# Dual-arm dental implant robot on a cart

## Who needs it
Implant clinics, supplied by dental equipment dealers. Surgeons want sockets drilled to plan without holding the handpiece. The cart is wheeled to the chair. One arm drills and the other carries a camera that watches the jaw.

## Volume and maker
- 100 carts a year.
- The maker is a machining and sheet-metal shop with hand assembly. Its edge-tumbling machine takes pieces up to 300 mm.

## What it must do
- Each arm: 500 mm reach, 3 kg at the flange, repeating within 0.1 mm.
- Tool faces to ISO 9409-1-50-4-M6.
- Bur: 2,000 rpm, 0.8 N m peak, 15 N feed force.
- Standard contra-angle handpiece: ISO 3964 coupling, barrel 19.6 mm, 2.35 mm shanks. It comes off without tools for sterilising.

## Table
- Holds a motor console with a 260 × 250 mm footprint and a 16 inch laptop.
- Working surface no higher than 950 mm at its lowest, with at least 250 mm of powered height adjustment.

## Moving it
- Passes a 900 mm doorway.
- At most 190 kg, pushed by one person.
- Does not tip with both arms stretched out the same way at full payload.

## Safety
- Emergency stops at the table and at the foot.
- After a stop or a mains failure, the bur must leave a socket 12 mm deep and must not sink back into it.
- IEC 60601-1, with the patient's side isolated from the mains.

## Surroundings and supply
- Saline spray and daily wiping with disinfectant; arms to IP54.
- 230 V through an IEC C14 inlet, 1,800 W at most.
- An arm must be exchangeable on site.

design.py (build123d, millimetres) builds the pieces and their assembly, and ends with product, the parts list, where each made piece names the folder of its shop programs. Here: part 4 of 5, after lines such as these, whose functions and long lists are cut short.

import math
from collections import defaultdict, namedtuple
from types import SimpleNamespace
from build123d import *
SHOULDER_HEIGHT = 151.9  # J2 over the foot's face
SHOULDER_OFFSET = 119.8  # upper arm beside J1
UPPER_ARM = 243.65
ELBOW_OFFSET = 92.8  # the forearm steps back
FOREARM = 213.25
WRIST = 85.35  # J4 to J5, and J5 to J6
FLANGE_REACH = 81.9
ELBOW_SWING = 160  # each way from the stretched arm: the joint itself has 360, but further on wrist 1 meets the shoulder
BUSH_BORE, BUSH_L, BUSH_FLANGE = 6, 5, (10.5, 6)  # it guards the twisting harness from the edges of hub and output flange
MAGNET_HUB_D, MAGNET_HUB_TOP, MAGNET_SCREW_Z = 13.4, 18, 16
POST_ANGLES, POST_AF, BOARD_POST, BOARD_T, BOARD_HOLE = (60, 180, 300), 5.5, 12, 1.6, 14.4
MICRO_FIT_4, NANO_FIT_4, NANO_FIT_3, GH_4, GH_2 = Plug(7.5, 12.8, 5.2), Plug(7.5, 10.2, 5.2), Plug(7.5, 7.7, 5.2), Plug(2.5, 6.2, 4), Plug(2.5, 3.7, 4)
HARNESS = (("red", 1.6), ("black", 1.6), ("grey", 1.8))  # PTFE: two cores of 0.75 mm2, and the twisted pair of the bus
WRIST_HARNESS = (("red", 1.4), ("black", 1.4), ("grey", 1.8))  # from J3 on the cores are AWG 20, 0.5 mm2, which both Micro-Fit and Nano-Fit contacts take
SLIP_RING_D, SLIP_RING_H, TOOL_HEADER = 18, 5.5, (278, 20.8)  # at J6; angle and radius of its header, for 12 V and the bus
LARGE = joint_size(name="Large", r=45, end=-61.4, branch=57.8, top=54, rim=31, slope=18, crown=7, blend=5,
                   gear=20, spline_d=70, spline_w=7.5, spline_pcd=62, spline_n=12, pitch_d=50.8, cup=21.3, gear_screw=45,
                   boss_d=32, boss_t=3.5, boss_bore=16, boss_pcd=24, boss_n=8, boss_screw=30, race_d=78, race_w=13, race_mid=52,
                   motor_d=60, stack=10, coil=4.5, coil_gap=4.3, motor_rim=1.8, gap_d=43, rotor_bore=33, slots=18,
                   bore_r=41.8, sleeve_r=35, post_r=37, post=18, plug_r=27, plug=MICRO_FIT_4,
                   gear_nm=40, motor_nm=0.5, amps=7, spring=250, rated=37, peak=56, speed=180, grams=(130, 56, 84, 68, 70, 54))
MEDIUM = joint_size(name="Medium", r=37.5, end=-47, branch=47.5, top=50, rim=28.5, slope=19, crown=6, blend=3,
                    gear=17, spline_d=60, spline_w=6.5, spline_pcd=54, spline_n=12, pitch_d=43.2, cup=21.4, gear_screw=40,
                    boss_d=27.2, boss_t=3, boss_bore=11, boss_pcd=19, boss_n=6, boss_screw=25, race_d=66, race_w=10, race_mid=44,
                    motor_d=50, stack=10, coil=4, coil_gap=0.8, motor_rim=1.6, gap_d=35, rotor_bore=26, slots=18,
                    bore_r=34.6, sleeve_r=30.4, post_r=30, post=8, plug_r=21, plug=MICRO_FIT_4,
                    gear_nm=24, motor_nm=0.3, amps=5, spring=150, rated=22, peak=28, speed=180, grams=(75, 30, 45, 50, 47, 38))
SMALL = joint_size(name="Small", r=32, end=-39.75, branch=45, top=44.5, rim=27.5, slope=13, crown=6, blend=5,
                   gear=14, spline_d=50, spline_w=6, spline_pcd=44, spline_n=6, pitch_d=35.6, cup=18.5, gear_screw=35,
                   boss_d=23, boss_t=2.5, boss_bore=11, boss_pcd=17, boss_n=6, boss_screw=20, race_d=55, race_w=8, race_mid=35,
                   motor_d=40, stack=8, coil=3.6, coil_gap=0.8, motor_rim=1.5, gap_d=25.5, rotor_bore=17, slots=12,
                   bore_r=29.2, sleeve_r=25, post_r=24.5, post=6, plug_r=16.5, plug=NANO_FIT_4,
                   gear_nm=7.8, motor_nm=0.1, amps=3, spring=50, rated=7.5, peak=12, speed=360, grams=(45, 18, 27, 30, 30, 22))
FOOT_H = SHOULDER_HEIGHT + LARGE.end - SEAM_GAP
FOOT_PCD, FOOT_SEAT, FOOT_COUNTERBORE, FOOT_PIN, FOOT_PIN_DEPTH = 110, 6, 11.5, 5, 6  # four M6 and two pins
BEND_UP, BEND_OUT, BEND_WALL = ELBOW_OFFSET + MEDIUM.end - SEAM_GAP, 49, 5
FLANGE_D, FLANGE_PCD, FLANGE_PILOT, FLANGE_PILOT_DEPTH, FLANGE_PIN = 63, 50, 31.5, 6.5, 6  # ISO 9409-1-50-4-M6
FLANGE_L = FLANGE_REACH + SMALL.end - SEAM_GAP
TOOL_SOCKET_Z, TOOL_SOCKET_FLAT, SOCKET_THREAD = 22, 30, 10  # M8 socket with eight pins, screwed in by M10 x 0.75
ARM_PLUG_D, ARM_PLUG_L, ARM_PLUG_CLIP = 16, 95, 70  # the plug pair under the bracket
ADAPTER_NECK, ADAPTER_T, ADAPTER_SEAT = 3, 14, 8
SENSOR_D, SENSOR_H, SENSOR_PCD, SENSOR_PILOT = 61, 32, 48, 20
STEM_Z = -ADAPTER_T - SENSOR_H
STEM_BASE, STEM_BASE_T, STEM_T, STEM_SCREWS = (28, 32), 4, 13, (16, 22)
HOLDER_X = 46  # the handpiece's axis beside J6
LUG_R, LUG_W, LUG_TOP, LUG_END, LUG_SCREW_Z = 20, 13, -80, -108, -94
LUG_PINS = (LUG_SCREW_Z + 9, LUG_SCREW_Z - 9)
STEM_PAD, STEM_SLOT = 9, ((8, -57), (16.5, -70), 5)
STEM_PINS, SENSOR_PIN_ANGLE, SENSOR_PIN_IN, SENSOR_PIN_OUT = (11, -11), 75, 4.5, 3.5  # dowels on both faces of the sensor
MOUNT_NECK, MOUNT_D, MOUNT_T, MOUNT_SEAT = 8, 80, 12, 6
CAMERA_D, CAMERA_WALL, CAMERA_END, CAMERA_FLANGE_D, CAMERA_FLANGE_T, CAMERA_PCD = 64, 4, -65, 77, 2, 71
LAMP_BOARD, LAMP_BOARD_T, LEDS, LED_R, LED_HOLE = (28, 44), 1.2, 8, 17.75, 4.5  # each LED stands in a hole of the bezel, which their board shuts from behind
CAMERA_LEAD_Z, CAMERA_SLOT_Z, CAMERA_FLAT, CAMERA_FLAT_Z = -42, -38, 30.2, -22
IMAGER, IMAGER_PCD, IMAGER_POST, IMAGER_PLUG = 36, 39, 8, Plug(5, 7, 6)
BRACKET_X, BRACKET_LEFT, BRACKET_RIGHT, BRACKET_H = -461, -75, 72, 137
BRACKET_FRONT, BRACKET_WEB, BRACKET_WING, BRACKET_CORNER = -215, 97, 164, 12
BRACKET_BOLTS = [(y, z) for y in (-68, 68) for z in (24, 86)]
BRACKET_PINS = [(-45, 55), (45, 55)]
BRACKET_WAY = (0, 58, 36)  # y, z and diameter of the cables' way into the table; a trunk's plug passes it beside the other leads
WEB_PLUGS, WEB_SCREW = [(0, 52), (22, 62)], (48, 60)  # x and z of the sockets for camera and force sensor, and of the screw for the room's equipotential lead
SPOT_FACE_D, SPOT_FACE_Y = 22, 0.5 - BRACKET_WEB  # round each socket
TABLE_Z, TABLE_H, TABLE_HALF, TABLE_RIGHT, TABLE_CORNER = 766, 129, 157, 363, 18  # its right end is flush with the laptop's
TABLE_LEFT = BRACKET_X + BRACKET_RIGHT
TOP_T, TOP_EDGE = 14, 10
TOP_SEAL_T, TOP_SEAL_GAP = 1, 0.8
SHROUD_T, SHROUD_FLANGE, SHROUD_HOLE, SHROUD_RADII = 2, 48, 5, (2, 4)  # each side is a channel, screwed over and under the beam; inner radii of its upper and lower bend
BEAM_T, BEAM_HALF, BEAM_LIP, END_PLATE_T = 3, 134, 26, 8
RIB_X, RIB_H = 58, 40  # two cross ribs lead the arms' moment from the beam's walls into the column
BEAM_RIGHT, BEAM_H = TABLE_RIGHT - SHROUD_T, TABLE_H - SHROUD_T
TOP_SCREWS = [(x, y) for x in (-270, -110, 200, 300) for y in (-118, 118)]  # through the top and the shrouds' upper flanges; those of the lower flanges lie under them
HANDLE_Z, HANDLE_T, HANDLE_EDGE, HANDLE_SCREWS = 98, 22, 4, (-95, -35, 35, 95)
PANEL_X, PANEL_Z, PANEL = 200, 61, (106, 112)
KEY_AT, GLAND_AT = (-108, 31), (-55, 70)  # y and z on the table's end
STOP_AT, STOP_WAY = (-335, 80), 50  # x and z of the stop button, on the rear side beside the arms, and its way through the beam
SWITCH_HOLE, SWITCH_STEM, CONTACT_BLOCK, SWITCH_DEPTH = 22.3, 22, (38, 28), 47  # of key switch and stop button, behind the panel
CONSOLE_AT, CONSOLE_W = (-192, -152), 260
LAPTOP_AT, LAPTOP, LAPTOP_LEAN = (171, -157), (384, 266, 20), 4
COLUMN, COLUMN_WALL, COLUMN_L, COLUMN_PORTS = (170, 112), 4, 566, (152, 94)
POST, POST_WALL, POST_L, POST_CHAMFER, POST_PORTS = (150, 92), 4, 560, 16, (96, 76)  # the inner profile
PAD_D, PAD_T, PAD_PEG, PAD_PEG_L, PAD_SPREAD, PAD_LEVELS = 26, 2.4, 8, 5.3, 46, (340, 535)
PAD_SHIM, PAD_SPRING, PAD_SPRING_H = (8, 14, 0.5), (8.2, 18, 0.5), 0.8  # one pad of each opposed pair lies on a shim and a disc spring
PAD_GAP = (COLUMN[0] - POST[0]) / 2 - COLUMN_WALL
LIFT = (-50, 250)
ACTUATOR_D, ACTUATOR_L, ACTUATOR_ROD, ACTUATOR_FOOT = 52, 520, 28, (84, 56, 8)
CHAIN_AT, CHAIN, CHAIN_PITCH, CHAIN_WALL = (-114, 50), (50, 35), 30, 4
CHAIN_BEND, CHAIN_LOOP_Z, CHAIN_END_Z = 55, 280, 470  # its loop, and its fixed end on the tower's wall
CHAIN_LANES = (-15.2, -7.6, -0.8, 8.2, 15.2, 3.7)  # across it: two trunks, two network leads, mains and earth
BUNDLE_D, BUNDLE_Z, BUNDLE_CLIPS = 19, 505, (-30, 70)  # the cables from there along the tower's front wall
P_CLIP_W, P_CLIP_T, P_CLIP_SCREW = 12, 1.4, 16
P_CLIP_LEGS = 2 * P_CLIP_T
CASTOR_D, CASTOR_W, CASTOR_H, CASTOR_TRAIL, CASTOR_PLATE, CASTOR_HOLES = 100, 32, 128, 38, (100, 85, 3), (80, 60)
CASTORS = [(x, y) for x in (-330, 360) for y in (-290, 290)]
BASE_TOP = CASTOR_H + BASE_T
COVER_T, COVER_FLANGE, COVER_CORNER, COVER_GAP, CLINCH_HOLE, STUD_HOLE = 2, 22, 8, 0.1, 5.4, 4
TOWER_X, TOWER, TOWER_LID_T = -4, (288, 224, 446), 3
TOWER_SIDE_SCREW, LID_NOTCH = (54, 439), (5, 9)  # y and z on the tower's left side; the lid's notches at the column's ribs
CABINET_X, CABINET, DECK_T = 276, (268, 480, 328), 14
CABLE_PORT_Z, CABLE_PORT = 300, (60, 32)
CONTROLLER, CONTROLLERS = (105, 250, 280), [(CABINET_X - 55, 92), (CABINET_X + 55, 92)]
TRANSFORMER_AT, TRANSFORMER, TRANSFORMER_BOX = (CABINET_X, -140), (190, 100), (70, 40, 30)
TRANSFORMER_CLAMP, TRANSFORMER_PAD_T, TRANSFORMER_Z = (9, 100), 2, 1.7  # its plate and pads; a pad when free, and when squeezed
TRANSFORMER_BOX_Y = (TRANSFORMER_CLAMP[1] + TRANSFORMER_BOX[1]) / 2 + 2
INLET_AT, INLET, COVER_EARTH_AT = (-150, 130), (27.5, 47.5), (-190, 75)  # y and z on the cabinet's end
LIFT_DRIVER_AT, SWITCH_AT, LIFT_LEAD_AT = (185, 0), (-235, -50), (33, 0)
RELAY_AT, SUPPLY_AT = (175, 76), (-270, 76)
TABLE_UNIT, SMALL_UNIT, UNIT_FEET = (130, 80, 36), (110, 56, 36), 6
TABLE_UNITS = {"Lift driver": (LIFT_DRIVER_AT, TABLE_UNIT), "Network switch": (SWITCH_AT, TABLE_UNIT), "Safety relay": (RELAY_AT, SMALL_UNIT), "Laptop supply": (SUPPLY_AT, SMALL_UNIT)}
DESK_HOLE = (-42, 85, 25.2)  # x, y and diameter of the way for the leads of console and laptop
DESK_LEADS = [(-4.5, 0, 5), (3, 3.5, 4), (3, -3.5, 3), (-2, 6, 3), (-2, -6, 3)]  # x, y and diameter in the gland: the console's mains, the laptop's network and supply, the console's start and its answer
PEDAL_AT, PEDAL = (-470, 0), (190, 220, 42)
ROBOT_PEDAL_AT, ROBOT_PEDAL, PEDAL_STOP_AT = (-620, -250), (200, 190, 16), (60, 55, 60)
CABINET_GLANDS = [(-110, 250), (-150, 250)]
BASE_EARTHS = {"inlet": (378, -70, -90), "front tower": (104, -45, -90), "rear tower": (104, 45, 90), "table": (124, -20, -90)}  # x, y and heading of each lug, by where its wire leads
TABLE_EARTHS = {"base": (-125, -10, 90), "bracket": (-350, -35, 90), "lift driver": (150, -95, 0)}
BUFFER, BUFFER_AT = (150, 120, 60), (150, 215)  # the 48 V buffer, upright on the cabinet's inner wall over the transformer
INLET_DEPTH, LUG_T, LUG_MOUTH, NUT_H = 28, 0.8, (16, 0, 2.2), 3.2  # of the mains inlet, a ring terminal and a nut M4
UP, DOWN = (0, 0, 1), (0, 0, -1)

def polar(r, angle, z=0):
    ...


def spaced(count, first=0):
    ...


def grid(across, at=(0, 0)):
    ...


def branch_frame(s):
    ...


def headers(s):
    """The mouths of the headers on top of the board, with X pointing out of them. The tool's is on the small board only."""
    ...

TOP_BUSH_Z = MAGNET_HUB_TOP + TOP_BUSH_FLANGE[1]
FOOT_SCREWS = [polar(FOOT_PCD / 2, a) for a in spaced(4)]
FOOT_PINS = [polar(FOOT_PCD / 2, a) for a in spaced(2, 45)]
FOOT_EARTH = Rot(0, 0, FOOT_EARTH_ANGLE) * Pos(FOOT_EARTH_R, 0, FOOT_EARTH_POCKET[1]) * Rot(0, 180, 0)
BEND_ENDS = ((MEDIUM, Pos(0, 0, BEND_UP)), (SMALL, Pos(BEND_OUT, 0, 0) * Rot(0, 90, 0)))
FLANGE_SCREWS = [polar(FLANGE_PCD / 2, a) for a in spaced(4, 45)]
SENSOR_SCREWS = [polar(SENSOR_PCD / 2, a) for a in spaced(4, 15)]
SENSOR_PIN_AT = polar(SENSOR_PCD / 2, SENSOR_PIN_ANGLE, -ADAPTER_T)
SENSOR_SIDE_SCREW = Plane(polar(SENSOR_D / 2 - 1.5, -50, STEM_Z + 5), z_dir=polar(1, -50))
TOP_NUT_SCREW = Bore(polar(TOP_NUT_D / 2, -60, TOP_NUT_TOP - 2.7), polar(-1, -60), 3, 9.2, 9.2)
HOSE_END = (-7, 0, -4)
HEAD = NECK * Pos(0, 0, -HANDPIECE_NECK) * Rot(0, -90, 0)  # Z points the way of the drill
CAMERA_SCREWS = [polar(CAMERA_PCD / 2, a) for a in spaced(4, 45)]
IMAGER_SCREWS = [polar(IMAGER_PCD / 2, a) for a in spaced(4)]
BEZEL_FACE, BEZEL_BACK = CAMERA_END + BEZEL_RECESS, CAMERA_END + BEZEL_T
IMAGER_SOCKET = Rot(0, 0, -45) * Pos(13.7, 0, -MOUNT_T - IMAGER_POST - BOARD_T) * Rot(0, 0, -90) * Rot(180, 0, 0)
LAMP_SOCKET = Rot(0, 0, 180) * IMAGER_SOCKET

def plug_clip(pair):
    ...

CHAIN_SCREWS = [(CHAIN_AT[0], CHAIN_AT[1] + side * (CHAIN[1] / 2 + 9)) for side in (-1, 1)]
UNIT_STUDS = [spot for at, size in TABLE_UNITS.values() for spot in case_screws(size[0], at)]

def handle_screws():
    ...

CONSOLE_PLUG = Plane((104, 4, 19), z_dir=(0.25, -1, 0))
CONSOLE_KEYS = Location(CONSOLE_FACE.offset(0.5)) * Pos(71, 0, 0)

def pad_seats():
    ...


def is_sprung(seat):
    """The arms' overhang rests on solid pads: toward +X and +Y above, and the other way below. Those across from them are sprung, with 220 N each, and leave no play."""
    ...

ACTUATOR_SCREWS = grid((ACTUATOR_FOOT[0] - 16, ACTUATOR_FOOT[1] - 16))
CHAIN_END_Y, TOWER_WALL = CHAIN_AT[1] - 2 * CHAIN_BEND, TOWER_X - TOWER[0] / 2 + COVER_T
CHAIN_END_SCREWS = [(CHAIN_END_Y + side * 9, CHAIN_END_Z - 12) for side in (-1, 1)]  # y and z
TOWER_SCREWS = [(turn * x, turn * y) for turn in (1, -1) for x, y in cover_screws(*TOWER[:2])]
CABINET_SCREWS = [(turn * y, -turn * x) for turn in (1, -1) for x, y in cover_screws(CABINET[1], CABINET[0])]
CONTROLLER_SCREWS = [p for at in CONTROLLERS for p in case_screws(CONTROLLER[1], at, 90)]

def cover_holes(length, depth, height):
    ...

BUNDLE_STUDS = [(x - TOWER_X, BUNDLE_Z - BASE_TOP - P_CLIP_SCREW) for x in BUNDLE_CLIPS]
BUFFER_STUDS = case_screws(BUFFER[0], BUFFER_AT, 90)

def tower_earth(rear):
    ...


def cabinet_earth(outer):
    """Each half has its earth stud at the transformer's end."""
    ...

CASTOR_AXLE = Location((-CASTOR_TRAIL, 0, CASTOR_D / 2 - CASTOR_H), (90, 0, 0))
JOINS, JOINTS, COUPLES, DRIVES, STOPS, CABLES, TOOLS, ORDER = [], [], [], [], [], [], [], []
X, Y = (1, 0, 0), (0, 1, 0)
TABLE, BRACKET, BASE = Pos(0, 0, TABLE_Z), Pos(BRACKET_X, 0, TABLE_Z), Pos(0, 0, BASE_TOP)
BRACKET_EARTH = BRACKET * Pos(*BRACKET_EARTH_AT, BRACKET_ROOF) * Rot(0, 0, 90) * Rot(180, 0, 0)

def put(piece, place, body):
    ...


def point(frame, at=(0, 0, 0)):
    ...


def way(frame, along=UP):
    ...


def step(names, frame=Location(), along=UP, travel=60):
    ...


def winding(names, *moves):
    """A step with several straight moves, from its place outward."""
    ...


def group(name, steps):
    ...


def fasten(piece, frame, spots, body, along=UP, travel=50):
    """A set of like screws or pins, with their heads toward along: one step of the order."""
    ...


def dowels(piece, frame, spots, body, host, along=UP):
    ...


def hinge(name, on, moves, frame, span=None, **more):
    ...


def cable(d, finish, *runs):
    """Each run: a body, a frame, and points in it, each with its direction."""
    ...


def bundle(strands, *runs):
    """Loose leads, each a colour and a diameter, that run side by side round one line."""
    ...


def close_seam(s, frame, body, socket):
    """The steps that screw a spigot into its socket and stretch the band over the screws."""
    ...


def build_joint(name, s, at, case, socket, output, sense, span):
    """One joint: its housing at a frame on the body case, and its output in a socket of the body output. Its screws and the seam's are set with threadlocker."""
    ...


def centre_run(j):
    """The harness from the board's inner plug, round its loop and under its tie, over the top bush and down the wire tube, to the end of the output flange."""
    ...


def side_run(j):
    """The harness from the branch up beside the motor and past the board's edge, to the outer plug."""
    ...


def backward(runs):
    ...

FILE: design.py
def build_arm(arm, base, pose, bracket, pair, pigtail):
    """Foot, six joints, tubes, bend and tool flange. The first two housings turn on their outputs; the others turn theirs. pigtail: the harness's way through the bracket to the plug pair."""
    q = pose
    h1 = base * Pos(0, 0, SHOULDER_HEIGHT) * Rot(0, 0, q[0])
    h2 = h1 * Pos(SHOULDER_OFFSET, 0, 0) * Rot(0, 90, 0) * Rot(0, 0, q[1])
    h3 = h2 * Pos(UPPER_ARM, 0, 0) * Rot(0, 0, 180)
    fore = h3 * Pos(0, 0, -ELBOW_OFFSET) * Rot(0, 0, q[2])
    h4 = fore * Pos(FOREARM, 0, 0) * Rot(0, 180, 0)
    h5 = h4 * Pos(0, 0, -WRIST) * Rot(0, 0, q[3]) * Rot(0, -90, 0)
    h6 = h5 * Pos(0, 0, -WRIST) * Rot(0, 0, q[4]) * Rot(0, -90, 0)
    tool = h6 * Pos(0, 0, -FLANGE_REACH) * Rot(0, 0, q[5])
    links = ["table"] + [f"{arm} {link}" for link in ("shoulder", "upper arm", "forearm", "wrist 1", "wrist 2", "tool")]
    sockets = [base * Pos(0, 0, FOOT_H), h1 * branch_frame(LARGE), fore * BEND_ENDS[0][1], h5 * branch_frame(SMALL), h6 * branch_frame(SMALL), tool * Pos(0, 0, FLANGE_L)]
    turn = lambda angle, swing=360: [-swing - (angle + 180) % 360 + 180, swing - (angle + 180) % 360 + 180]
    spans = [turn(q[0]), turn(q[1]), turn(q[2] - 180, ELBOW_SWING), turn(q[3]), turn(q[4]), None]
    j = [build_joint(f"{arm} J{k + 1}", s, at, links[k + (k < 2)], sockets[k], links[k + (k >= 2)], 1 if k < 2 else -1, spans[k])
         for k, (s, at) in enumerate(zip((LARGE, LARGE, MEDIUM, SMALL, SMALL, SMALL), (h1, h2, h3, h4, h5, h6)))]
    upper, lower = h2 * branch_frame(LARGE), fore * BEND_ENDS[1][1]
    foot, bend, flange = put("Foot", base, "table"), put("Forearm bend", fore, links[3]), put("Tool flange", tool, links[6])
    top = h6 * Pos(0, 0, SMALL.plate_z)
    slip = [put("Slip ring stator", top, links[5]), put("Slip ring rotor", top, links[6])]
    JOINS.extend([[slip[0], j[5].board, "snap"], [slip[1], j[5].top_bush, "press"]])
    socket = tool * Pos(TOOL_SOCKET_FLAT, 0, TOOL_SOCKET_Z) * Rot(0, 90, 0)
    # The socket is screwed in on the bench, and plugged to the slip ring's lead before the flange goes on
    end = group(f"{arm} flange", [step(flange), step(put("Tool socket", socket, links[6]), socket, travel=15), step(put("Tool plug", socket * Pos(0, 0, -TOOL_SOCKET_FLAT - 8), links[6]), tool, travel=30)])
    plug, clip = put("Arm plug", pair, "table"), put("Plug clip", plug_clip(pair), "table")
    JOINS.append([clip, plug, "clamp"])
    clipped = group(f"{arm} plug", [step(plug), step(clip, pair, travel=40)])
    earthed = group(f"{arm} foot", [step(foot), *earth_screw(base * FOOT_EARTH, "table")])
    steps = [dowels("Dowel 5x12", base, [(x, y, -7) for x, y, _ in FOOT_PINS], "table", bracket), step(earthed, base, travel=20),
             fasten("Screw M6x16", base, [(x, y, FOOT_SEAT) for x, y, _ in FOOT_SCREWS], "table"),
             step(j[0].unit, h1, travel=20), *close_seam(LARGE, sockets[0], "table", foot),
             step(clipped, along=DOWN, travel=110), fasten("Screw M5x10", plug_clip(pair), [(P_CLIP_SCREW, 0, P_CLIP_LEGS)], "table", travel=110),
             step(j[1].unit, h2, travel=20), *close_seam(LARGE, sockets[1], links[1], j[0].housing),
             step(put("Upper arm tube", upper, links[2]), upper, travel=20), *close_seam(LARGE, upper, links[2], j[1].housing),
             step(j[2].unit, upper, travel=20), *close_seam(MEDIUM, h3 * branch_frame(MEDIUM), links[2], j[2].housing),
             step(bend, h3, DOWN, 15), *close_seam(MEDIUM, sockets[2], links[3], bend),
             step(put("Forearm tube", lower, links[3]), lower, travel=20), *close_seam(SMALL, lower, links[3], bend),
             step(j[3].unit, lower, travel=20), *close_seam(SMALL, h4 * branch_frame(SMALL), links[3], j[3].housing),
             step(j[4].unit, h4, DOWN, 20), *close_seam(SMALL, sockets[3], links[4], j[4].housing),
             step(j[5].unit, h5, DOWN, 20), *close_seam(SMALL, sockets[4], links[5], j[5].housing),
             step(slip, h6, travel=35), step(end, h6, DOWN, 20), *close_seam(SMALL, sockets[5], links[6], flange),
             *[lid_step for joint in j for lid_step in joint.lid]]

    bundle(HARNESS, *centre_run(j[0]), ("table", BRACKET, *pigtail), ("table", pair, ((0, 0, 0), UP)))
    cable(1.6, EARTH_WIRE, ("table", base * FOOT_EARTH, (LUG_MOUTH, X)), ("table", BRACKET * Pos(-2, -1, -2), *pigtail), ("table", pair, ((-2.5, 0, 0), UP)))
    bundle(HARNESS, *centre_run(j[1]), *side_run(j[0]))
    bundle(HARNESS, *backward(side_run(j[1])), *side_run(j[2]))
    bundle(WRIST_HARNESS, *centre_run(j[2]), (links[3], fore, ((BEND_OUT, 0, 0), X)), *side_run(j[3]))
    bundle(WRIST_HARNESS, *centre_run(j[3]), *side_run(j[4]))
    bundle(WRIST_HARNESS, *centre_run(j[4]), *side_run(j[5]))
    cable(1.6, "grey plastic", (links[5], h6 * Pos(0, 0, SMALL.board_z) * headers(SMALL).tool, ((GH_4.length, 0, GH_4.height / 2), X)),
          (links[5], top, (polar(SLIP_RING_D / 2, TOOL_HEADER[0], TOP_BUSH_Z + SLIP_RING_H / 2), polar(-1, TOOL_HEADER[0]))))
    cable(1.6, "grey plastic", (links[6], top, ((0, 0, MAGNET_HUB_TOP - BUSH_L), DOWN)),
          (links[6], tool * Pos(0, 0, TOOL_SOCKET_Z), ((0, 0, 11), DOWN), ((0, 6, 5), Y), ((-7, 14, 3), (-1, 0, 0)), ((-15, 7, 0), (0, -1, 0)), ((-8, 0, 0), X)))
    cable(1.6, "grey plastic", (links[6], tool * Pos(0, 0, TOOL_SOCKET_Z), ((8, 0, 0), X), ((TOOL_SOCKET_FLAT - 12, 0, 0), X)))
    return SimpleNamespace(base=base, tool=tool, body=links[6], links=links, flange=flange, pair=pair, joints=j, steps=steps)


def build_drill(arm):
    t, body = arm.tool, arm.body
    axis = t * Pos(HOLDER_X, 0, 0)
    adapter, sensor, stem = (put(piece, t, body) for piece in ("Sensor adapter", "Force sensor", "Holder stem"))
    sleeve, motor, top_nut, nose_nut, handpiece, hose = (put(piece, axis, body) for piece in ("Motor sleeve", "Micromotor", "Top nut", "Nose nut", "Contra-angle", "Hose plug"))
    bur = put("Implant drill", axis * HEAD, "drill")
    collet = put("Nose collet", axis, body)
    JOINS.extend([[handpiece, motor, "snap"], [hose, motor, "press"]])  # the hose's plug has a screwed collar
    holder = group("motor holder", [
        step(sleeve), dowels("Dowel 3x10", axis, [(5 - LUG_R, 0, z) for z in LUG_PINS], body, sleeve, (-1, 0, 0)),
        step(motor, t, UP, 100), step(top_nut, t, UP, 20),
        fasten("Set screw M3x8", axis, [Vector(TOP_NUT_SCREW.at) + Vector(TOP_NUT_SCREW.along)], body, tuple(-Vector(TOP_NUT_SCREW.along)), 15),
        step(hose, t, UP, 15), step(collet, t, DOWN, 15), step(nose_nut, t, DOWN, 20)])
    pinned = group("sensor", [step(sensor), dowels("Dowel 3x8", t, [(0, y, STEM_Z + SENSOR_PIN_IN) for y in STEM_PINS], body, sensor, DOWN)])
    hinge("drill", body, "drill", axis * HEAD)
    DRIVES.append({"joint": "drill", "by": [handpiece, bur], "rated": 0.5, "peak": 0.8, "speed": 12000})
    TOOLS.append({"on": arm.flange, "at": point(t), "payload_kg": 3})
    return [dowels("Dowel 6x12", t, [(FLANGE_PCD / 2, 0, 6)], body, arm.flange, DOWN), step(adapter, t, DOWN, 15),
            fasten("Screw M6x16", t, [(x, y, -ADAPTER_SEAT) for x, y, _ in FLANGE_SCREWS], body, DOWN),
            dowels("Dowel 3x8", t, [Vector(SENSOR_PIN_AT) + Vector(0, 0, SENSOR_PIN_IN)], body, adapter, DOWN), step(pinned, t, DOWN, 15),
            fasten("Screw M4x12", t, [(x, y, -ADAPTER_T - 6) for x, y, _ in SENSOR_SCREWS], body, DOWN),
            fasten("Button screw M3x6", t, [SENSOR_SIDE_SCREW.origin], body, tuple(SENSOR_SIDE_SCREW.z_dir), 15), step(stem, t, DOWN, 15),
            fasten("Button screw M4x10", t, [(x, y, STEM_Z - STEM_BASE_T) for x, y in grid(STEM_SCREWS)], body, DOWN), step(holder, t, X, 30),
            fasten("Screw M5x16", t, [(HOLDER_X - LUG_R - STEM_PAD, 0, LUG_SCREW_Z)], body, (-1, 0, 0), 20),  # tightened to 2.5 N m
            step([handpiece, bur], t, DOWN, 40)]


def build_camera(arm):
    t, body = arm.tool, arm.body
    mount, shell, bezel, window, glass, imager, lens, lamp = (put(piece, t, body) for piece in ("Camera mount", "Camera shell", "Camera bezel", "Camera window", "Ring window", "Imager", "Lens", "Illuminator"))
    grommets = [t * Location(Plane((side * CAMERA_D / 2, 0, CAMERA_LEAD_Z), z_dir=(side, 0, 0))) for side in (1, -1)]
    rubbers = [put(piece, at, body) for piece, at in zip(("Camera grommet", "Camera plug"), grommets)]
    JOINS.extend([[bezel, shell, "glue"], *([part, bezel, "glue"] for part in (window, glass, lamp)), *([rubber, shell, "snap"] for rubber in rubbers)])
    JOINS.append([lens, imager, "glue"])  # it is screwed in to focus, and its thread is then locked
    TOOLS.append({"on": arm.flange, "at": point(t), "payload_kg": 3})
    slack = ((16, 105, -28), (13, 70, -36), (11, 10, -42), (11, -60, -46), (11, -130, -48), (13, -190, -50))
    for colour, side in (("red", 1), ("black", -1)):  # to the LED ring, with a turn of slack round the lens
        drape(1, f"{colour} plastic", way(t * LAMP_SOCKET, X), way(t, DOWN), (body, point(t * LAMP_SOCKET, (GH_2.length, side * 0.6, GH_2.height / 2)),
              *[point(t, polar(r, a, z + side * 0.6)) for r, a, z in slack], *[point(t, polar(LED_R, 132 - 3 * side, z)) for z in (-54, BEZEL_BACK + LAMP_BOARD_T)]))
    ahead, off = Vector(way(t * IMAGER_SOCKET, X)), Vector(way(t, DOWN))
    # The lead is drawn into the open shell and tied there; its slack and that of the lamp's lead let both plugs reach the imager while the shell is held off
    front = group("camera bezel", [step(bezel), step([window, glass], t, DOWN, 15), step(lamp, t, UP, 15)])
    case = group("camera shell", [step(shell), step(front, t, DOWN, 15), *[step(rubber, at, travel=10) for rubber, at in zip(rubbers, grommets)],
                                  {"put": [put("Cable tie", grommets[0] * Pos(0, 0, -CAMERA_WALL - 1.2), body)], "in_place": "tied"}])
    return [dowels("Dowel 6x12", t, [(FLANGE_PCD / 2, 0, 6)], body, arm.flange, DOWN), step(mount, t, DOWN, 15),
            fasten("Screw M6x12", t, [(x, y, -MOUNT_SEAT) for x, y, _ in FLANGE_SCREWS], body, DOWN),
            fasten(f"Cap post {IMAGER_POST}", t, [(x, y, -MOUNT_T) for x, y, _ in IMAGER_SCREWS], body, DOWN), step([imager, lens], t, DOWN),
            fasten("Button screw M3x6", t, [(x, y, -MOUNT_T - IMAGER_POST - BOARD_T) for x, y, _ in IMAGER_SCREWS], body, DOWN),
            winding(put("Illuminator plug", t * LAMP_SOCKET, body), ahead * -3, off * 50),
            winding(put("Imager plug", t * IMAGER_SOCKET, body), ahead * 3, off * 8, ahead * 8, off * 40), step(case, t, DOWN),
            fasten("Button screw M3x6", t, [(x, y, -MOUNT_T - CAMERA_FLANGE_T) for x, y, _ in CAMERA_SCREWS], body, DOWN)]


def clinched(piece, frame, spots, body, sheet, along=UP):
    """Clinch nuts or studs, pressed into a sheet."""
    names = fasten(piece, frame, spots, body, along)["put"]
    JOINS.extend([name, sheet, "press"] for name in names)
    return names


def heading(x, y, angle):
    return Pos(x, y, 0) * Rot(0, 0, angle)


def earth_screw(at, body, travel=60):
    """A lug screwed on a spot that is left bare."""
    return [step(put("Earth lug", at, body), at, travel=travel), fasten("Screw M4x8", at, [(0, 0, LUG_T)], body, travel=travel)]


def earth_stud(at, t, body, sheet):
    """A stud through a sheet t thick, whose far face lies in the frame; the lug sits between two nuts, clear of the paint."""
    stack = (("Nut M4", t), ("Earth lug", t + NUT_H), ("Nut M4", t + NUT_H + LUG_T))
    return [step(clinched("Clinch stud", at, [(0, 0, 0)], body, sheet), at, DOWN, 20), *[step(put(piece, at * Pos(0, 0, z), body), at, travel=150) for piece, z in stack]]


def wall_frame(at, size, spot):
    """A place on the outside of a cover's web, with Z inward and X up."""
    return at * Pos(spot[0], -size[1] / 2, spot[1]) * Rot(-90, 0, -90)


def cover_half(piece, at, size, earth):
    """Half of a cover with its clinch nuts, its earth stud and what it carries, put together on the bench."""
    half = put(piece, at, "base")
    steps = [winding(clinched("Clinch nut", at, [Vector(hole.at) + Vector(hole.along) * COVER_T], "base", half, hole.along), Vector(hole.along) * 10, Vector(way(at, Y)) * size[1])
             for hole in cover_holes(*size)]
    steps += earth_stud(wall_frame(at, size, earth), COVER_T, "base", half)
    studs = [wall_frame(at, size, spot) for spot in {"Front tower half": BUNDLE_STUDS, "Inner cabinet half": BUFFER_STUDS}.get(piece, [])]
    steps += [step(clinched("Clinch stud", stud, [(0, 0, 0)], "base", half), stud, DOWN, 20) for stud in studs]
    nuts = lambda z: [step(put("Lock nut M4", stud * Pos(0, 0, COVER_T + z), "base"), stud) for stud in studs]
    if piece == "Front tower half":  # the chain comes with its cables drawn in, and the clips are shut round them
        steps += [step([put("Cable chain", Location(), "table"), put("Cable chain loop", Location(), "base")], along=Y, travel=100),
                  fasten("Button screw M4x8", Location(), [(TOWER_WALL - COVER_T, y, z) for y, z in CHAIN_END_SCREWS], "base", (-1, 0, 0), 15),
                  *[step(put("Bundle clip", stud * Pos(P_CLIP_SCREW, 0, COVER_T) * Rot(0, 0, 180), "base"), stud) for stud in studs], *nuts(P_CLIP_LEGS)]
    if piece == "Inner cabinet half":
        seat = wall_frame(at, size, BUFFER_AT) * Pos(0, 0, COVER_T)
        steps += [step(put("Supply buffer", seat, "base"), seat), *nuts(2)]
    if piece == "Rear tower half":
        seat = at * Location(Plane((size[0] / 2, -TOWER_SIDE_SCREW[0], TOWER_SIDE_SCREW[1]), z_dir=X))
        steps += [step(clinched("Clinch nut", seat, [(0, 0, -COVER_T)], "base", half, DOWN), seat, DOWN, 10), fasten("Button screw M4x6", seat, [(0, 0, 0)], "base", travel=15)]
    return group(piece.lower(), [step(half), *steps])


def glider(seat):
    """A pad on its adjuster. All are screwed right in while the outer column goes on. The solid ones then set it plumb; the sprung ones are screwed out
    until their spring is flat, and back by 0.3 of a turn. A locking patch on the thread keeps the setting."""
    pad = PAD_GAP - PAD_T
    shim = pad - PAD_SHIM[2]
    under = [("Pad adjuster", shim - PAD_SPRING_H), ("Pad spring", shim - PAD_SPRING_H), ("Pad shim", shim)] if is_sprung(seat) else [("Pad adjuster", pad)]
    return [step(put(piece, BASE * Location(seat.offset(z)), "base"), Location(seat), travel=12) for piece, z in (*under, ("Slide pad", pad))]


def mount_transformer():
    """It is clamped between two rubber pads, under a steel plate."""
    at, sunk, top = BASE * Pos(*TRANSFORMER_AT, 0), (TRANSFORMER_Z - TRANSFORMER_PAD_T) / 2, TRANSFORMER_Z + TRANSFORMER[1]
    stack = (("Transformer pad", sunk), ("Transformer", TRANSFORMER_Z), ("Transformer pad", top + sunk), ("Transformer plate", top + TRANSFORMER_Z))
    return [*[step(put(piece, at * Pos(0, 0, z), "base")) for piece, z in stack], fasten("Screw M8x120", at, [(0, 0, top + TRANSFORMER_Z + END_PLATE_T)], "base", travel=130)]

def build_base():
    under, tower, cabinet = Pos(0, 0, CASTOR_H), BASE * Pos(TOWER_X, 0, 0), BASE * Pos(CABINET_X, 0, 0)
    across, end = (CABINET[1], CABINET[0], CABINET[2]), "Outer cabinet half-1"
    steps = [step(put("Base plate", under, "base"))]
    for k, (x, y) in enumerate(CASTORS, 1):
        at = under * Pos(x, y, 0) * Rot(0, 0, 180 * (x > 0))
        steps += [step([put("Castor plate", at, "base"), put("Castor fork", at, f"fork {k}"), put("Castor wheel", at * CASTOR_AXLE, f"wheel {k}")], along=DOWN, travel=20),
                  *[winding(fasten("Screw M8x12", under, [(x + u, y + v, -CASTOR_PLATE[2]) for u, v in grid(CASTOR_HOLES) if v * side > 0], "base", DOWN)["put"],
                            (0, 0, -25), (0, 30 * side, 0), (0, 0, -CASTOR_H)) for side in (-1, 1)]]
        hinge(f"swivel {k}", "base", f"fork {k}", at)
        hinge(f"wheel {k}", f"fork {k}", f"wheel {k}", at * CASTOR_AXLE)
    actuator, rod, post = put("Lift actuator", BASE, "base"), put("Lift rod", BASE, "table"), put("Inner column", BASE, "base")
    # The column is set while it stands free. The chain's cables are led through the port while the tower's rear and the deck are still off
    steps += [step([actuator, rod]), fasten("Screw M6x16", BASE, [(x, y, ACTUATOR_FOOT[2]) for x, y in ACTUATOR_SCREWS], "base"), step(post, travel=650),
              fasten("Screw M8x30", under, [(x, y, 0) for x, y in grid(POST_PORTS)], "base", DOWN), *[fitted for seat in pad_seats() for fitted in glider(seat)],
              step(put("Outer column", TABLE * Pos(0, 0, -COLUMN_L), "table"), travel=600),
              step([put("Arm controller", BASE * Pos(*at, 0) * Rot(0, 0, 90), "base") for at in CONTROLLERS]), fasten("Screw M5x10", BASE, [(x, y, 2) for x, y in CONTROLLER_SCREWS], "base"),
              *mount_transformer(), *[fitted for at in BASE_EARTHS.values() for fitted in earth_screw(BASE * heading(*at), "base")],
              step(cover_half("Inner cabinet half", cabinet * Rot(0, 0, -90), across, cabinet_earth(False)), travel=350),
              step(cover_half("Outer cabinet half", cabinet * Rot(0, 0, 90), across, cabinet_earth(True)), along=X, travel=150),
              step(cover_half("Front tower half", tower, TOWER, tower_earth(False)), along=(0, -1, 0), travel=200),
              fasten("Screw M4x20", under, [(TOWER_X + x, y, 0) for x, y in TOWER_SCREWS if y < 0] + [(CABINET_X + x, y, 0) for x, y in CABINET_SCREWS], "base", DOWN, 20)]
    inlet = put("Mains inlet", cabinet * Location(Plane.YZ.offset(CABINET[0] / 2)) * Pos(*INLET_AT, 0), "base")
    glands = [cabinet * Location(Plane.YZ.offset(CABINET[0] / 2)) * Pos(*at, 0) for at in CABINET_GLANDS]
    port = put("Port grommet", tower * Location(Plane.YZ.offset(TOWER[0] / 2 - COVER_T)) * Pos(-CABLE_PORT[0] / 2, CABLE_PORT_Z, 0), "base")
    JOINS.extend([[inlet, end, "snap"], [port, "Front tower half-1", "snap"]])
    JOINTS.append({"name": "lift", "type": "slide", "on": "base", "moves": "table", "at": point(TABLE), "axis": list(UP), "range": list(LIFT)})
    STOPS.extend({"joint": "lift", "at": at, "between": [rod, actuator]} for at in LIFT)  # end switches stop it just before
    DRIVES.append({"joint": "lift", "by": [actuator, rod], "rated": 2500, "peak": 2500, "speed": 10, "brake": True})
    return [step(group("base", steps)), step([inlet, *[put("Cable gland", gland, "base") for gland in glands]], along=X, travel=40),
            winding([put("Gland nut", gland * Pos(0, 0, -COVER_T) * Rot(180, 0, 0), "base") for gland in glands], (-35, 0, 0), (0, 0, 120)), winding(port, (40, 0, 0), (0, 0, 80)),
            step(put("Deck", cabinet * Pos(0, 0, CABINET[2]), "base")), fasten("Sunk screw M4x20", cabinet, [(x, y, CABINET[2] + DECK_T) for x, y in CABINET_SCREWS], "base"),
            step(cover_half("Rear tower half", tower * Rot(0, 0, 180), TOWER, tower_earth(True)), along=Y, travel=150),
            fasten("Screw M4x20", under, [(TOWER_X + x, y, 0) for x, y in TOWER_SCREWS if y > 0], "base", DOWN, 20),
            *[step(put(piece, tower * Pos(0, 0, TOWER[2]), "base"), along=(0, side, 0), travel=200) for piece, side in (("Tower lid", -1), ("Rear tower lid", 1))],
            fasten("Sunk screw M4x10", tower, [(x, y, TOWER[2] + TOWER_LID_T) for x, y in TOWER_SCREWS], "base")]


def build_table():
    add_ = lambda piece, at=Location(): put(piece, TABLE * at, "table")
    left, right, end = (Location(Plane.YZ.offset(x)) for x in (TABLE_LEFT, BEAM_RIGHT - END_PLATE_T, TABLE_RIGHT))
    beam, plates = add_("Table beam"), [add_("Arm bulkhead", left), add_("Handle bulkhead", right), add_("Head plate", Pos(0, 0, BEAM_T))]
    ribs = [add_("Cross rib", Location(Plane.YZ.offset(side * RIB_X - END_PLATE_T / 2)) * Pos(0, BEAM_T + END_PLATE_T, 0)) for side in (-1, 1)]
    JOINS.extend([[part, beam, "weld"] for part in plates + ribs] + [[rib, plates[2], "weld"] for rib in ribs])  # MAG fillets
    liners = [add_("Beam grommet", place) for place in (Pos(*LIFT_LEAD_AT, 0) * Rot(180, 0, 0), Pos(PANEL_X, -BEAM_HALF, PANEL_Z) * Rot(90, 0, 0))]
    JOINS.extend([liner, beam, "snap"] for liner in liners)
    frame = group("table frame", [
        step(beam), step(plates[2], along=X, travel=470), *[step(rib, along=X, travel=470) for rib in ribs], step(plates[0], along=(-1, 0, 0), travel=20), step(plates[1], along=X, travel=20),
        *[winding(clinched("Clinch nut", TABLE, [(x, y, BEAM_H - BEAM_T) for x, y in TOP_SCREWS if y * side > 0], "table", beam, DOWN), (0, 0, -10), (0, -40 * side, 0), (0, 0, 30)) for side in (-1, 1)],
        *[winding(clinched("Clinch nut", TABLE, [(x, y, BEAM_T) for x, y in TOP_SCREWS if y * side > 0], "table", beam), (0, 0, 10), (0, -40 * side, 0), (0, 0, TABLE_H)) for side in (-1, 1)],
        step(clinched("Clinch nut", TABLE, [(x, y, BEAM_T) for x, y in CHAIN_SCREWS], "table", beam), travel=140),
        step(clinched("Clinch stud", TABLE, [(x, y, 0) for x, y in UNIT_STUDS], "table", beam), along=DOWN, travel=20),
        *[fitted for at in TABLE_EARTHS.values() for fitted in earth_stud(TABLE * heading(*at), BEAM_T, "table", beam)],
        step(liners[0], along=DOWN, travel=10), step(liners[1], along=(0, -1, 0), travel=10)])
    bracket, shrouds = put("Arm bracket", BRACKET, "table"), [add_("Front shroud"), add_("Rear shroud")]
    panel, gland, desk = add_("Key panel", Pos(PANEL_X, -TABLE_HALF, PANEL_Z) * Rot(90, 0, 0)), end * Pos(*GLAND_AT, 0), Pos(*DESK_HOLE[:2], TABLE_H)
    top, floor = add_("Table top", Pos(0, 0, TABLE_H)), BEAM_T + END_PLATE_T
    switches = [end * Pos(*KEY_AT, 0) * Rot(0, 0, 90), Pos(STOP_AT[0], TABLE_HALF, STOP_AT[1]) * Rot(-90, 0, 0)]
    console, laptop = Pos(*CONSOLE_AT, TABLE_H + TOP_T), Pos(*LAPTOP_AT, TABLE_H + TOP_T)
    consoles = [add_(piece, console) for piece in ("Console", "Console face", "Console display")] + [add_(piece, console * Location(CONSOLE_PLUG)) for piece in ("Hose coupling", "Hose boot")]
    keys = [add_("Arrow key", console * CONSOLE_KEYS * Rot(0, 0, a) * Pos(0, 19 + 3 * (a % 180 > 0), 0)) for a in spaced(4)]
    keys += [add_("Enter key", console * CONSOLE_KEYS), add_("Menu key", console * CONSOLE_KEYS * Pos(-33, -19, 0))]
    laptops = [add_(piece, laptop) for piece in ("Laptop", "Laptop keys", "Laptop lid", "Laptop screen")]
    JOINS.extend([[panel, shrouds[0], "glue"], [consoles[0], top, "rests"], [laptops[0], top, "rests"]])
    heads, blocks = ([add_(piece, at) for piece, at in zip(pair, switches)] for pair in (("Key switch", "Stop button"), ("Key contacts", "Stop contacts")))
    JOINS.extend([block, head, "snap"] for block, head in zip(blocks, heads))
    seal = add_("Table seal", Location(Plane.YZ.offset(TABLE_LEFT + (TOP_SEAL_GAP - TOP_SEAL_T) / 2)) * Pos(0, TABLE_H, 0))
    JOINS.append([seal, top, "glue"])
    lid = group("table top", [step(top), step(seal, along=(-1, 0, 0), travel=10), step(add_("Desk gland", desk * Pos(0, 0, TOP_T)), travel=30), step(add_("Desk gland nut", desk * Rot(180, 0, 0)), along=DOWN, travel=15)])
    steps = [step(frame, travel=480), fasten("Screw M8x30", TABLE, [(x, y, floor) for x, y in grid(COLUMN_PORTS)], "table"), fasten("Screw M12x30", TABLE, [(0, 0, floor)], "table"),
             fasten("Screw M4x10", TABLE, [(x, y, -4) for x, y in CHAIN_SCREWS], "table", DOWN),
             step(group("bracket", [step(bracket), dowels("Dowel 6x16", BRACKET, [(BRACKET_RIGHT - 8, y, z) for y, z in BRACKET_PINS], "table", bracket, X),
                                    fasten("Lead socket", BRACKET, [(x, SPOT_FACE_Y, z) for x, z in WEB_PLUGS], "table", (0, -1, 0)),
                                    *earth_screw(BRACKET_EARTH, "table", 110),
                                    fasten("Button screw M4x8", BRACKET, [(WEB_SCREW[0], -BRACKET_WEB, WEB_SCREW[1])], "table", (0, -1, 0))]), along=(-1, 0, 0), travel=20),
             fasten("Screw M8x20", TABLE, [(TABLE_LEFT + END_PLATE_T, y, z) for y, z in BRACKET_BOLTS], "table", X),
             *[step(shroud, along=(0, side, 0), travel=170) for shroud, side in zip(shrouds, (-1, 1))],
             fasten("Button screw M4x8", TABLE, [(x, y, -SHROUD_T) for x, y in TOP_SCREWS], "table", DOWN, 15),
             step(add_("Handle", Pos(TABLE_RIGHT, 0, HANDLE_Z)), along=X), winding(fasten("Screw M6x20", TABLE * right, [(y, z, 0) for y, z in handle_screws()], "table", DOWN)["put"], (-30, 0, 0), (0, 0, TABLE_H)),
             step([heads[0], add_("Cable gland", gland)], along=X), step(heads[1], along=Y),
             *[winding(add_("Panel nut", at), Vector(way(at)) * -35, (0, -at.position.Y / 3, 0), (0, 0, TABLE_H)) for at in switches],
             winding(add_("Gland nut", gland * Pos(0, 0, -SHROUD_T) * Rot(180, 0, 0)), (-35, 0, 0), (0, 0, TABLE_H)),
             *[winding(block, Vector(way(at)) * -10, (0, -at.position.Y / 3, 0), (0, 0, TABLE_H)) for block, at in zip(blocks, switches)], step(panel, along=(0, -1, 0), travel=20),
             step([add_(piece, Pos(*at, BEAM_T)) for piece, (at, _) in TABLE_UNITS.items()], travel=140),
             fasten("Lock nut M4", TABLE, [(x, y, BEAM_T + 2) for x, y in UNIT_STUDS], "table", travel=140),
             step(lid), fasten("Sunk screw M4x25", TABLE, [(x, y, TABLE_H + TOP_T) for x, y in TOP_SCREWS], "table")]
    return bracket, steps, [step(consoles + keys, along=(0, -1, 0.2), travel=300), step(laptops)]


# ---- Leads
def drape(d, finish, first, last, *runs):
    """A lead through points, each run of them on a body; it leaves the first and reaches the last point in the directions given."""
    marks = [(body, Vector(*at)) for body, *points in runs for at in points]
    middle = [(b[1] - a[1]).normalized() + (c[1] - b[1]).normalized() for a, b, c in zip(marks, marks[1:], marks[2:])]
    cable(d, finish, *[(body, Location(), (tuple(at), tuple(along))) for (body, at), along in zip(marks, [first, *middle, last])])


def lay_tool_leads(drill, camera):
    """Motor hose, force sensor's lead and camera lead, which hang outside the arms."""
    d, c, t, axis = drill.links, camera.links, drill.tool, drill.tool * Pos(HOLDER_X, 0, 0)
    console = TABLE * Pos(*CONSOLE_AT, TABLE_H + TOP_T) * Location(CONSOLE_PLUG)
    wrist, elbow, shoulder = drill.joints[5].eye, camera.joints[2].eye, camera.joints[1].eye
    camera_plug, sensor_plug = (point(BRACKET, (x, SPOT_FACE_Y - 24, z)) for x, z in WEB_PLUGS)
    socket = camera.tool * IMAGER_SOCKET  # the camera's lead makes a turn of slack round the lens
    slack = [polar(r, angle, z) for r, angle, z in ((20, 255, -28), (22, 215, -32), (22, 175, -36), (22, 135, -39), (21, 95, -41), (17.5, 55, -42), (17, 15, CAMERA_LEAD_Z))]
    drape(5.5, "white plastic", way(axis, (-0.3, -0.3, 1)), way(console, DOWN), (d[6], point(axis, HOSE_END), (-540, -356, 1343), (-566, -346, 1346)),
          (d[5], (-591, -311, 1326), (-596, -276, 1268)), (d[4], (-598, -243, 1222), (-592, -200, 1262)),
          (d[3], (-566, -165, 1335), (-528, -140, 1378), (-478, -122, 1392), (-440, -108, 1345)), (d[2], (-403, -88, 1212), (-375, -80, 1066)),
          ("table", (-362, -62, 955), (-350, -74, 920), (-338, -100, 913), (-324, -140, 913), (-296, -172, 910), (-229, -185, 894), (-148, -188, 872), (-84, -200, 884), (-66, -208, 912), point(console, (0, 0, 42))))
    drape(2.8, "black rubber", way(t, polar(1, 100)), Y, (d[6], point(t, polar(SENSOR_D / 2, 100, STEM_Z + 20)), (-478, -304, 1322)), (d[5], (-490, -325, 1375), (-506, -342, 1412), *wrist[::-1], (-528, -334, 1468), (-512, -305, 1459), (-499, -282, 1430), (-497, -277, 1370)),
          (d[4], (-498, -280, 1271), (-482, -272, 1179)), ("table", (-456, -257, 1049), (-427, -252, 967), (-401, -256, 884), (-389, -254, 820), (-398, -237, 762), (-422, -209, 742), (-441, -176, 768), (-440, -150, 812), sensor_plug))
    drape(4, "black rubber", way(socket, X), Y, (c[6], point(socket, (IMAGER_PLUG.length, 0, 4)), *[point(camera.tool, at) for at in slack],
                                                        *[point(camera.tool, (x, 0, CAMERA_LEAD_Z)) for x in (CAMERA_D / 2 - 7, CAMERA_D / 2 - 4, CAMERA_D / 2 + 4)], (-546, -275, 1033), (-544, -250, 1040)),
          (c[5], (-540, -218, 1032), (-531, -175, 1002), (-545, -122, 950)), (c[4], (-578, -122, 870), (-612, -128, 815)), (c[3], (-676, -130, 820), (-730, -130, 850), (-786, -128, 912)),
          (c[2], (-826, -162, 975), *elbow[::-1], (-820, -139, 1045), (-788, -106, 1049), (-738, -60, 1043), (-684, -28, 1033), *shoulder, (-664, -42, 955)),
          (c[1], (-676, -56, 885), (-676, -74, 815)), ("table", (-626, -98, 782), (-535, -140, 758), (-480, -165, 772), (-463, -150, 806), camera_plug))


def along_the_chain(lane, aside, up):
    """Through both clips on the tower's front wall, so far off their middle, and along a lane of the chain into the table."""
    x, y = CHAIN_AT[0] + CHAIN_LANES[lane], CHAIN_AT[1]
    wall, high = COVER_T + P_CLIP_T + BUNDLE_D / 2 - TOWER[1] / 2 + aside, BUNDLE_Z + up
    loop = [(x, y - CHAIN_BEND + u, CHAIN_LOOP_Z + v) for u, v, _ in (polar(CHAIN_BEND, angle) for angle in range(180, 361, 45))]
    return [("base", *[(along, wall, high) for along in (BUNDLE_CLIPS[1] + 10, BUNDLE_CLIPS[1] - 10, BUNDLE_CLIPS[0] + 10, BUNDLE_CLIPS[0] - 15)],
             (x + 18, CHAIN_END_Y - 14, high), (x, CHAIN_END_Y, CHAIN_END_Z - 4), (x, CHAIN_END_Y, CHAIN_END_Z - 30), (x, CHAIN_END_Y, CHAIN_LOOP_Z + 30), *loop[:3]),
            ("table", *loop[3:], (x, y, CHAIN_LOOP_Z + 30), (x, y, TABLE_Z - 40), (x, y, TABLE_Z + 4))]


def up_the_chain(lane, start):
    """From the cabinet through the tower's port to the clips, where five cables lie round the earth wire, and on into the table."""
    z, port, mouth = BASE_TOP + CABLE_PORT_Z, -10 - 10 * lane, TOWER_X + TOWER[0] / 2
    runs = along_the_chain(lane, *polar(6, 72 * lane + 90)[:2])
    _, wall, high = runs[0][1]
    return [("base", *start, (mouth + 22, port, z), (mouth - 4, port, z), (mouth - 28, (port + wall) / 2, (z + high) / 2)), *runs]


def lay_earth_wires():
    """1.5 mm2, lug to lug: from the base plate to both halves of the tower and to the table's beam, and from there to the arm bracket"""
    plate_, beam = ({name: frame * heading(*at) for name, at in lugs.items()} for frame, lugs in ((BASE, BASE_EARTHS), (TABLE * Pos(0, 0, BEAM_T + NUT_H), TABLE_EARTHS)))

    def wire(first, last, *runs):
        drape(3, EARTH_WIRE, way(first, X), way(last, (-1, 0, 0)), (runs[0][0], point(first, LUG_MOUTH)), *runs, (runs[-1][0], point(last, LUG_MOUTH)))

    for name, rear in (("front tower", False), ("rear tower", True)):
        lug = wall_frame(BASE * heading(TOWER_X, 0, 180 * rear), TOWER, tower_earth(rear)) * Pos(0, 0, COVER_T + NUT_H)
        wire(plate_[name], lug, ("base", point(plate_[name], (32, 0, 20)), point(lug, (18, 0, 30)), point(lug, (34, 0, 16))))
    wire(plate_["table"], beam["base"], ("base", *[point(plate_["table"], at) for at in ((45, 0, 30), (75, 0, 200), (78, -12, BUNDLE_Z - BASE_TOP - 20))]), *along_the_chain(5, 0, 0),
         ("table", point(beam["base"], (50, -9, 20)), point(beam["base"], (34, -2, 12))))
    low = TABLE_Z + BRACKET_WAY[1] - 14
    wire(beam["bracket"], BRACKET_EARTH, ("table", point(beam["bracket"], (32, 4, 18)), (TABLE_LEFT + 14, 0, low), (TABLE_LEFT - 18, 0, low), point(BRACKET_EARTH, (34, 0, 26))))


def lay_cart_wiring(drill, camera):
    """What the covers hide"""
    z, top, lid = TABLE_Z, BASE_TOP + CONTROLLER[2], TABLE_Z + BEAM_T + TABLE_UNIT[2]
    left, front, end, inlet_z = (-1, 0, 0), CONTROLLERS[0][1] - CONTROLLER[1] / 2, CABINET_X + CABINET[0] / 2, BASE_TOP + INLET_AT[1]
    (x1, _), (x2, _), (tx, ty), coil = *CONTROLLERS, TRANSFORMER_AT, BASE_TOP + TRANSFORMER_Z + TRANSFORMER[1] + TRANSFORMER_BOX[2]
    (sx, sy), (lx, ly), half = SWITCH_AT, LIFT_DRIVER_AT, TABLE_UNIT[1] / 2
    (rx, ry), (px, py), small, tabs, over = RELAY_AT, SUPPLY_AT, SMALL_UNIT[0] / 2, end - INLET_DEPTH, z + BEAM_T + END_PLATE_T + RIB_H + 14
    black, grey, blue, earth = "black rubber", "grey plastic", "blue plastic", EARTH_WIRE
    box, (ex, ey, _), (dx, dy, _) = ty + TRANSFORMER_BOX_Y, BASE_EARTHS["inlet"], TABLE_EARTHS["lift driver"]
    drape(7, black, left, Y, ("base", (tabs, INLET_AT[0], inlet_z), (tx + 50, INLET_AT[0], inlet_z - 6), (tx + 22, box - TRANSFORMER_BOX[1] / 2, coil - 14)))
    drape(3, earth, left, Y, ("base", (tabs, INLET_AT[0], inlet_z - 16), (tabs - 5, INLET_AT[0] + 14, inlet_z - 40), (ex + 2, ey - 44, BASE_TOP + 24), (ex, ey - 16, BASE_TOP + 2.2)))
    lug, lug_z = COVER_T + NUT_H + 2.2, BASE_TOP + COVER_EARTH_AT[1] + 16
    drape(3, earth, left, DOWN, ("base", (tabs, INLET_AT[0] - 8, inlet_z - 16), (tabs - 4, COVER_EARTH_AT[0] + 10, inlet_z - 14), (end - lug, COVER_EARTH_AT[0], lug_z)))
    drape(3, earth, left, DOWN, ("base", (tabs, INLET_AT[0] - 8, inlet_z - 10), (tx + 30, ty - 45, inlet_z - 5), (tx - 105, COVER_EARTH_AT[0] - 5, inlet_z - 5), (end - CABINET[0] + lug, COVER_EARTH_AT[0], lug_z)))
    drape(3, earth, (0, -1, 0), left, ("table", (lx + 5, ly - half, z + 15), (lx + 8, -78, z + 12), (dx + 16, dy, z + BEAM_T + NUT_H + 2.2)))
    for x, _ in CONTROLLERS:
        drape(7, black, UP, Y, ("base", (tx + (x - tx) / 2, box, coil), (x, front, coil + 50)))
    wall, side = CABINET_X - CABINET[0] / 2 + COVER_T, BUFFER[1] / 2 - BUFFER_AT[0]
    drape(6, black, Y, Y, ("base", (wall + 30, side, top - 40), (x1 - 30, front, top - 40)))  # the buffer's 48 V, to each controller
    drape(6, black, Y, Y, ("base", *[(x, y, top - 80) for x, y in ((wall + 45, side), (x1, front - 22), (x2 - 55, front - 18), (x2 - 30, front))]))
    for lane, x, arm, height, room in ((0, x1, drill, 8, [(25, 18, 58), (3, 45, 48), (-6, 68, 70)]), (1, x2, camera, -6, [(10, 8, 46), (-30, 20, 44), (-44, 45, 46), (-46, 69, 70)])):
        way_z = z + BRACKET_WAY[1] + height
        drape(7, grey, UP, (0, -1, 0), *up_the_chain(lane, [(x, -10 - 10 * lane, top)]),
              ("table", (-160, 36, way_z - 8), *[(TABLE_LEFT + ahead, 7, way_z) for ahead in (40, 10, -15)], *[point(BRACKET, at) for at in room], point(arm.pair, (0, 0, ARM_PLUG_L))))
    drape(5, blue, UP, (0, -1, 0), *up_the_chain(2, [(x1 + 20, -28, top)]), ("table", (-128, 46, z + 30), (sx + 62, sy + half + 36, z + 28), (sx + 45, sy + half, z + 22)))
    drape(5, blue, UP, (0, -1, 0), *up_the_chain(3, [(x2 + 20, -28, top), (x2 - 10, -40, top + 20)]), ("table", (-118, 62, z + 34), (-160, 58, z + 36), (sx + 38, sy + half + 36, z + 25), (sx + 30, sy + half, z + 22)))
    drape(7, black, UP, X, *up_the_chain(4, [(tx, box, coil), (tx - 10, box + 10, top - 30), (tx - 50, -56, top + 18)]),
          ("table", (-RIB_X - 12, 88, over), (RIB_X, 88, over), (rx - small - 28, 86, z + 36), (rx - small, 86, z + 24)))
    drape(5, black, UP, DOWN, ("table", (rx - 10, ry - 10, lid), (rx - 10, (ry + ly) / 2 + 5, lid + 22), (rx - 10, ly + 20, lid)))
    drape(3, grey, UP, DOWN, ("table", (rx + 8, ry - 10, lid), (rx + 8, (ry + ly) / 2 + 5, lid + 20), (rx + 8, ly + 20, lid)))  # the lift's enable
    drape(5, black, left, left, ("table", (rx - small, 58, z + 24), (RIB_X + 32, 30, z + 48), (RIB_X, -20, over), (-RIB_X, -70, over), (-125, -75, z + 34), (sx + TABLE_UNIT[0] / 2, -75, z + 26)))
    drape(5, black, Y, Y, ("table", (sx + 12, sy + half, z + 14), (sx + 12, py - SMALL_UNIT[1] / 2, z + 14)))
    turns = [polar(LIFT_LEAD_AT[0], 45 * k, BASE_TOP + 500 - 10 * k) for k in range(41)]  # the actuator's lead is coiled round it, and stretches with the lift
    drape(5, black, left, left, ("table", (lx - TABLE_UNIT[0] / 2, -15, z + 28), (RIB_X + 32, -10, z + 50), (RIB_X, 0, over), (*LIFT_LEAD_AT, z + 40), (*LIFT_LEAD_AT, z + 10), (*LIFT_LEAD_AT, z - 30), *turns[:20]),
          ("base", *turns[20:], (LIFT_LEAD_AT[0] + 14, 0, BASE_TOP + 78), (ACTUATOR_D / 2, 0, BASE_TOP + 60)))
    drape(3, grey, Y, Y, ("table", (PANEL_X, 12 - TABLE_HALF, z + PANEL_Z), (PANEL_X, -BEAM_HALF + 10, z + PANEL_Z), (PANEL_X, ly - half, z + 25)))
    for (x, height), d, dy, port in zip(WEB_PLUGS, (4, 3), (-7, -7), (-15, -30)):
        way_z = z + BRACKET_WAY[1] + (-6 if d == 4 else 3)
        drape(d, blue, Y, (0, -1, 0), ("table", point(BRACKET, (x, SPOT_FACE_Y + 12, height)), (TABLE_LEFT - 22, dy - 2, way_z), (TABLE_LEFT + 20, dy, way_z), (sx + port - 30, sy + half + 28, z + 30), (sx + port, sy + half, z + 22)))
    behind, desk, back = CONSOLE_AT[1] + 250, z + TABLE_H + TOP_T, LAPTOP_AT[1] + LAPTOP[1]
    mains, network, supply, start, running = ([(DESK_HOLE[0] + x, DESK_HOLE[1] + y, desk + up) for up in (-30, -15, 20, 34)] for x, y, _ in DESK_LEADS)
    drape(5, black, UP, (0, -1, 0), ("table", (rx - 40, ry, lid), (RIB_X + 20, ry - 4, z + 84), (-25, ry, z + 88), *mains, (-62, behind + 14, desk + 58), (-95, behind + 34, desk + 44), (-115, behind, desk + 34)))
    drape(4, blue, UP, (0, -1, 0), ("table", (sx + 50, sy + 25, lid), (-110, 20, z + 88), (-48, 100, z + 92), *network, (-28, back + 20, desk + 50), (10, back + 36, desk + 24), (24, back, desk + 16)))
    drape(3, black, UP, (0, -1, 0), ("table", (px + 40, py, lid), (-150, 96, z + 92), (-60, 70, z + 98), *supply, (-34, back + 2, desk + 66), (-8, back + 46, desk + 50), (36, back + 34, desk + 22), (46, back, desk + 16)))
    drape(3, grey, UP, (0, -1, 0), ("table", (rx - 40, ry + 16, lid), (RIB_X + 20, ry + 18, z + 90), (-22, ry + 24, z + 94), *start, (-62, behind + 30, desk + 64), (-110, behind + 46, desk + 46), (-135, behind, desk + 34)))
    drape(3, grey, UP, (0, -1, 0), ("table", (rx - 40, ry - 16, lid), (RIB_X + 20, ry - 20, z + 90), (-24, ry - 12, z + 94), *running, (-60, behind + 2, desk + 72), (-118, behind + 56, desk + 54), (-150, behind, desk + 34)))
    key, gland = ((TABLE_RIGHT - depth, y, z + height) for depth, (y, height) in ((SWITCH_DEPTH, KEY_AT), (0, GLAND_AT)))
    stop = (STOP_AT[0], TABLE_HALF - SWITCH_DEPTH, z + STOP_AT[1])
    for u in (-2, 2):  # a lead for each of the two channels
        drape(3, grey, left, DOWN, ("table", *[(x, y, height + u) for x, y, height in (key, (key[0] - 16, key[1] + 24, key[2] + 22), (key[0] - 14, 10, lid + 44))], *[(rx + small - 20 - u, ry - 18, lid + up) for up in (20, 0)]))
        drape(3, grey, (0, -1, 0), DOWN, ("table", *[(x, y, height + u) for x, y, height in (stop, (stop[0] + 24, stop[1] - 16, stop[2] - 4), (-220, 112, over + 8), (-RIB_X, 116, over), (RIB_X, 116, over))],
                                          (rx - 30 + u, ry + 26, lid + 26 + u), (rx - 12 + u, ry + 18, lid)))
    entry, pedal_entry = ((end, y, BASE_TOP + height) for y, height in CABINET_GLANDS)
    pedal = (ROBOT_PEDAL_AT[0] + ROBOT_PEDAL[0] / 2, ROBOT_PEDAL_AT[1] + PEDAL_STOP_AT[1], 8)
    drape(4.5, black, (0, -1, 0), left, ("base", (x2 - 10, front, pedal_entry[2]), (x2 + 6, pedal_entry[1] + 34, pedal_entry[2]), *[(end + x, *pedal_entry[1:]) for x in (-30, -10, 22, 30)],
                                     (end + 62, -160, 340), (end + 56, -180, 90), (end + 10, -190, 2.5), (end - 60, -192, 2.5), (-330, -200, 2.5), (pedal[0] + 50, pedal[1], 5), pedal))
    drape(4.5, "#b8b8b4 plastic", UP, Y, ("table", (rx + 25, ry - 10, lid), (rx + 25, ry - 40, lid + 38), (gland[0] - 65, gland[1] + 25, gland[2] + 4), *[(gland[0] + x, *gland[1:]) for x in (-30, -15, 15, 30)], (420, -58, 828), (466, -58, 737)),
          ("base", (476, -58, 596), (458, -58, 473), (470, -70, 250), (452, -92, 215), (470, -104, 330), (464, -109, 378), *[(end + x, *entry[1:]) for x in (36, 22, -10, -24)], (x2 + 30, front, entry[2])))
    drape(3, grey, (0, -1, 0), Y, ("base", (x2, front, top - 30), (tx, front - 18, top - 60), (x1, front, top - 30)))
    drape(4, black, Y, left, ("table", (CONSOLE_AT[0] + 10, behind, desk + 30), (-178, TABLE_HALF + 12, desk + 5), (-165, TABLE_HALF + 14, z), (-112, 172, 645)),
          ("base", (-88, 172, 565), (-40, 200, 300), (10, 230, 60), (-40, 250, 4), (-150, 130, 2), (-290, 30, 2), (PEDAL_AT[0] + PEDAL[0] / 2 - 4, PEDAL_AT[1], 25)))
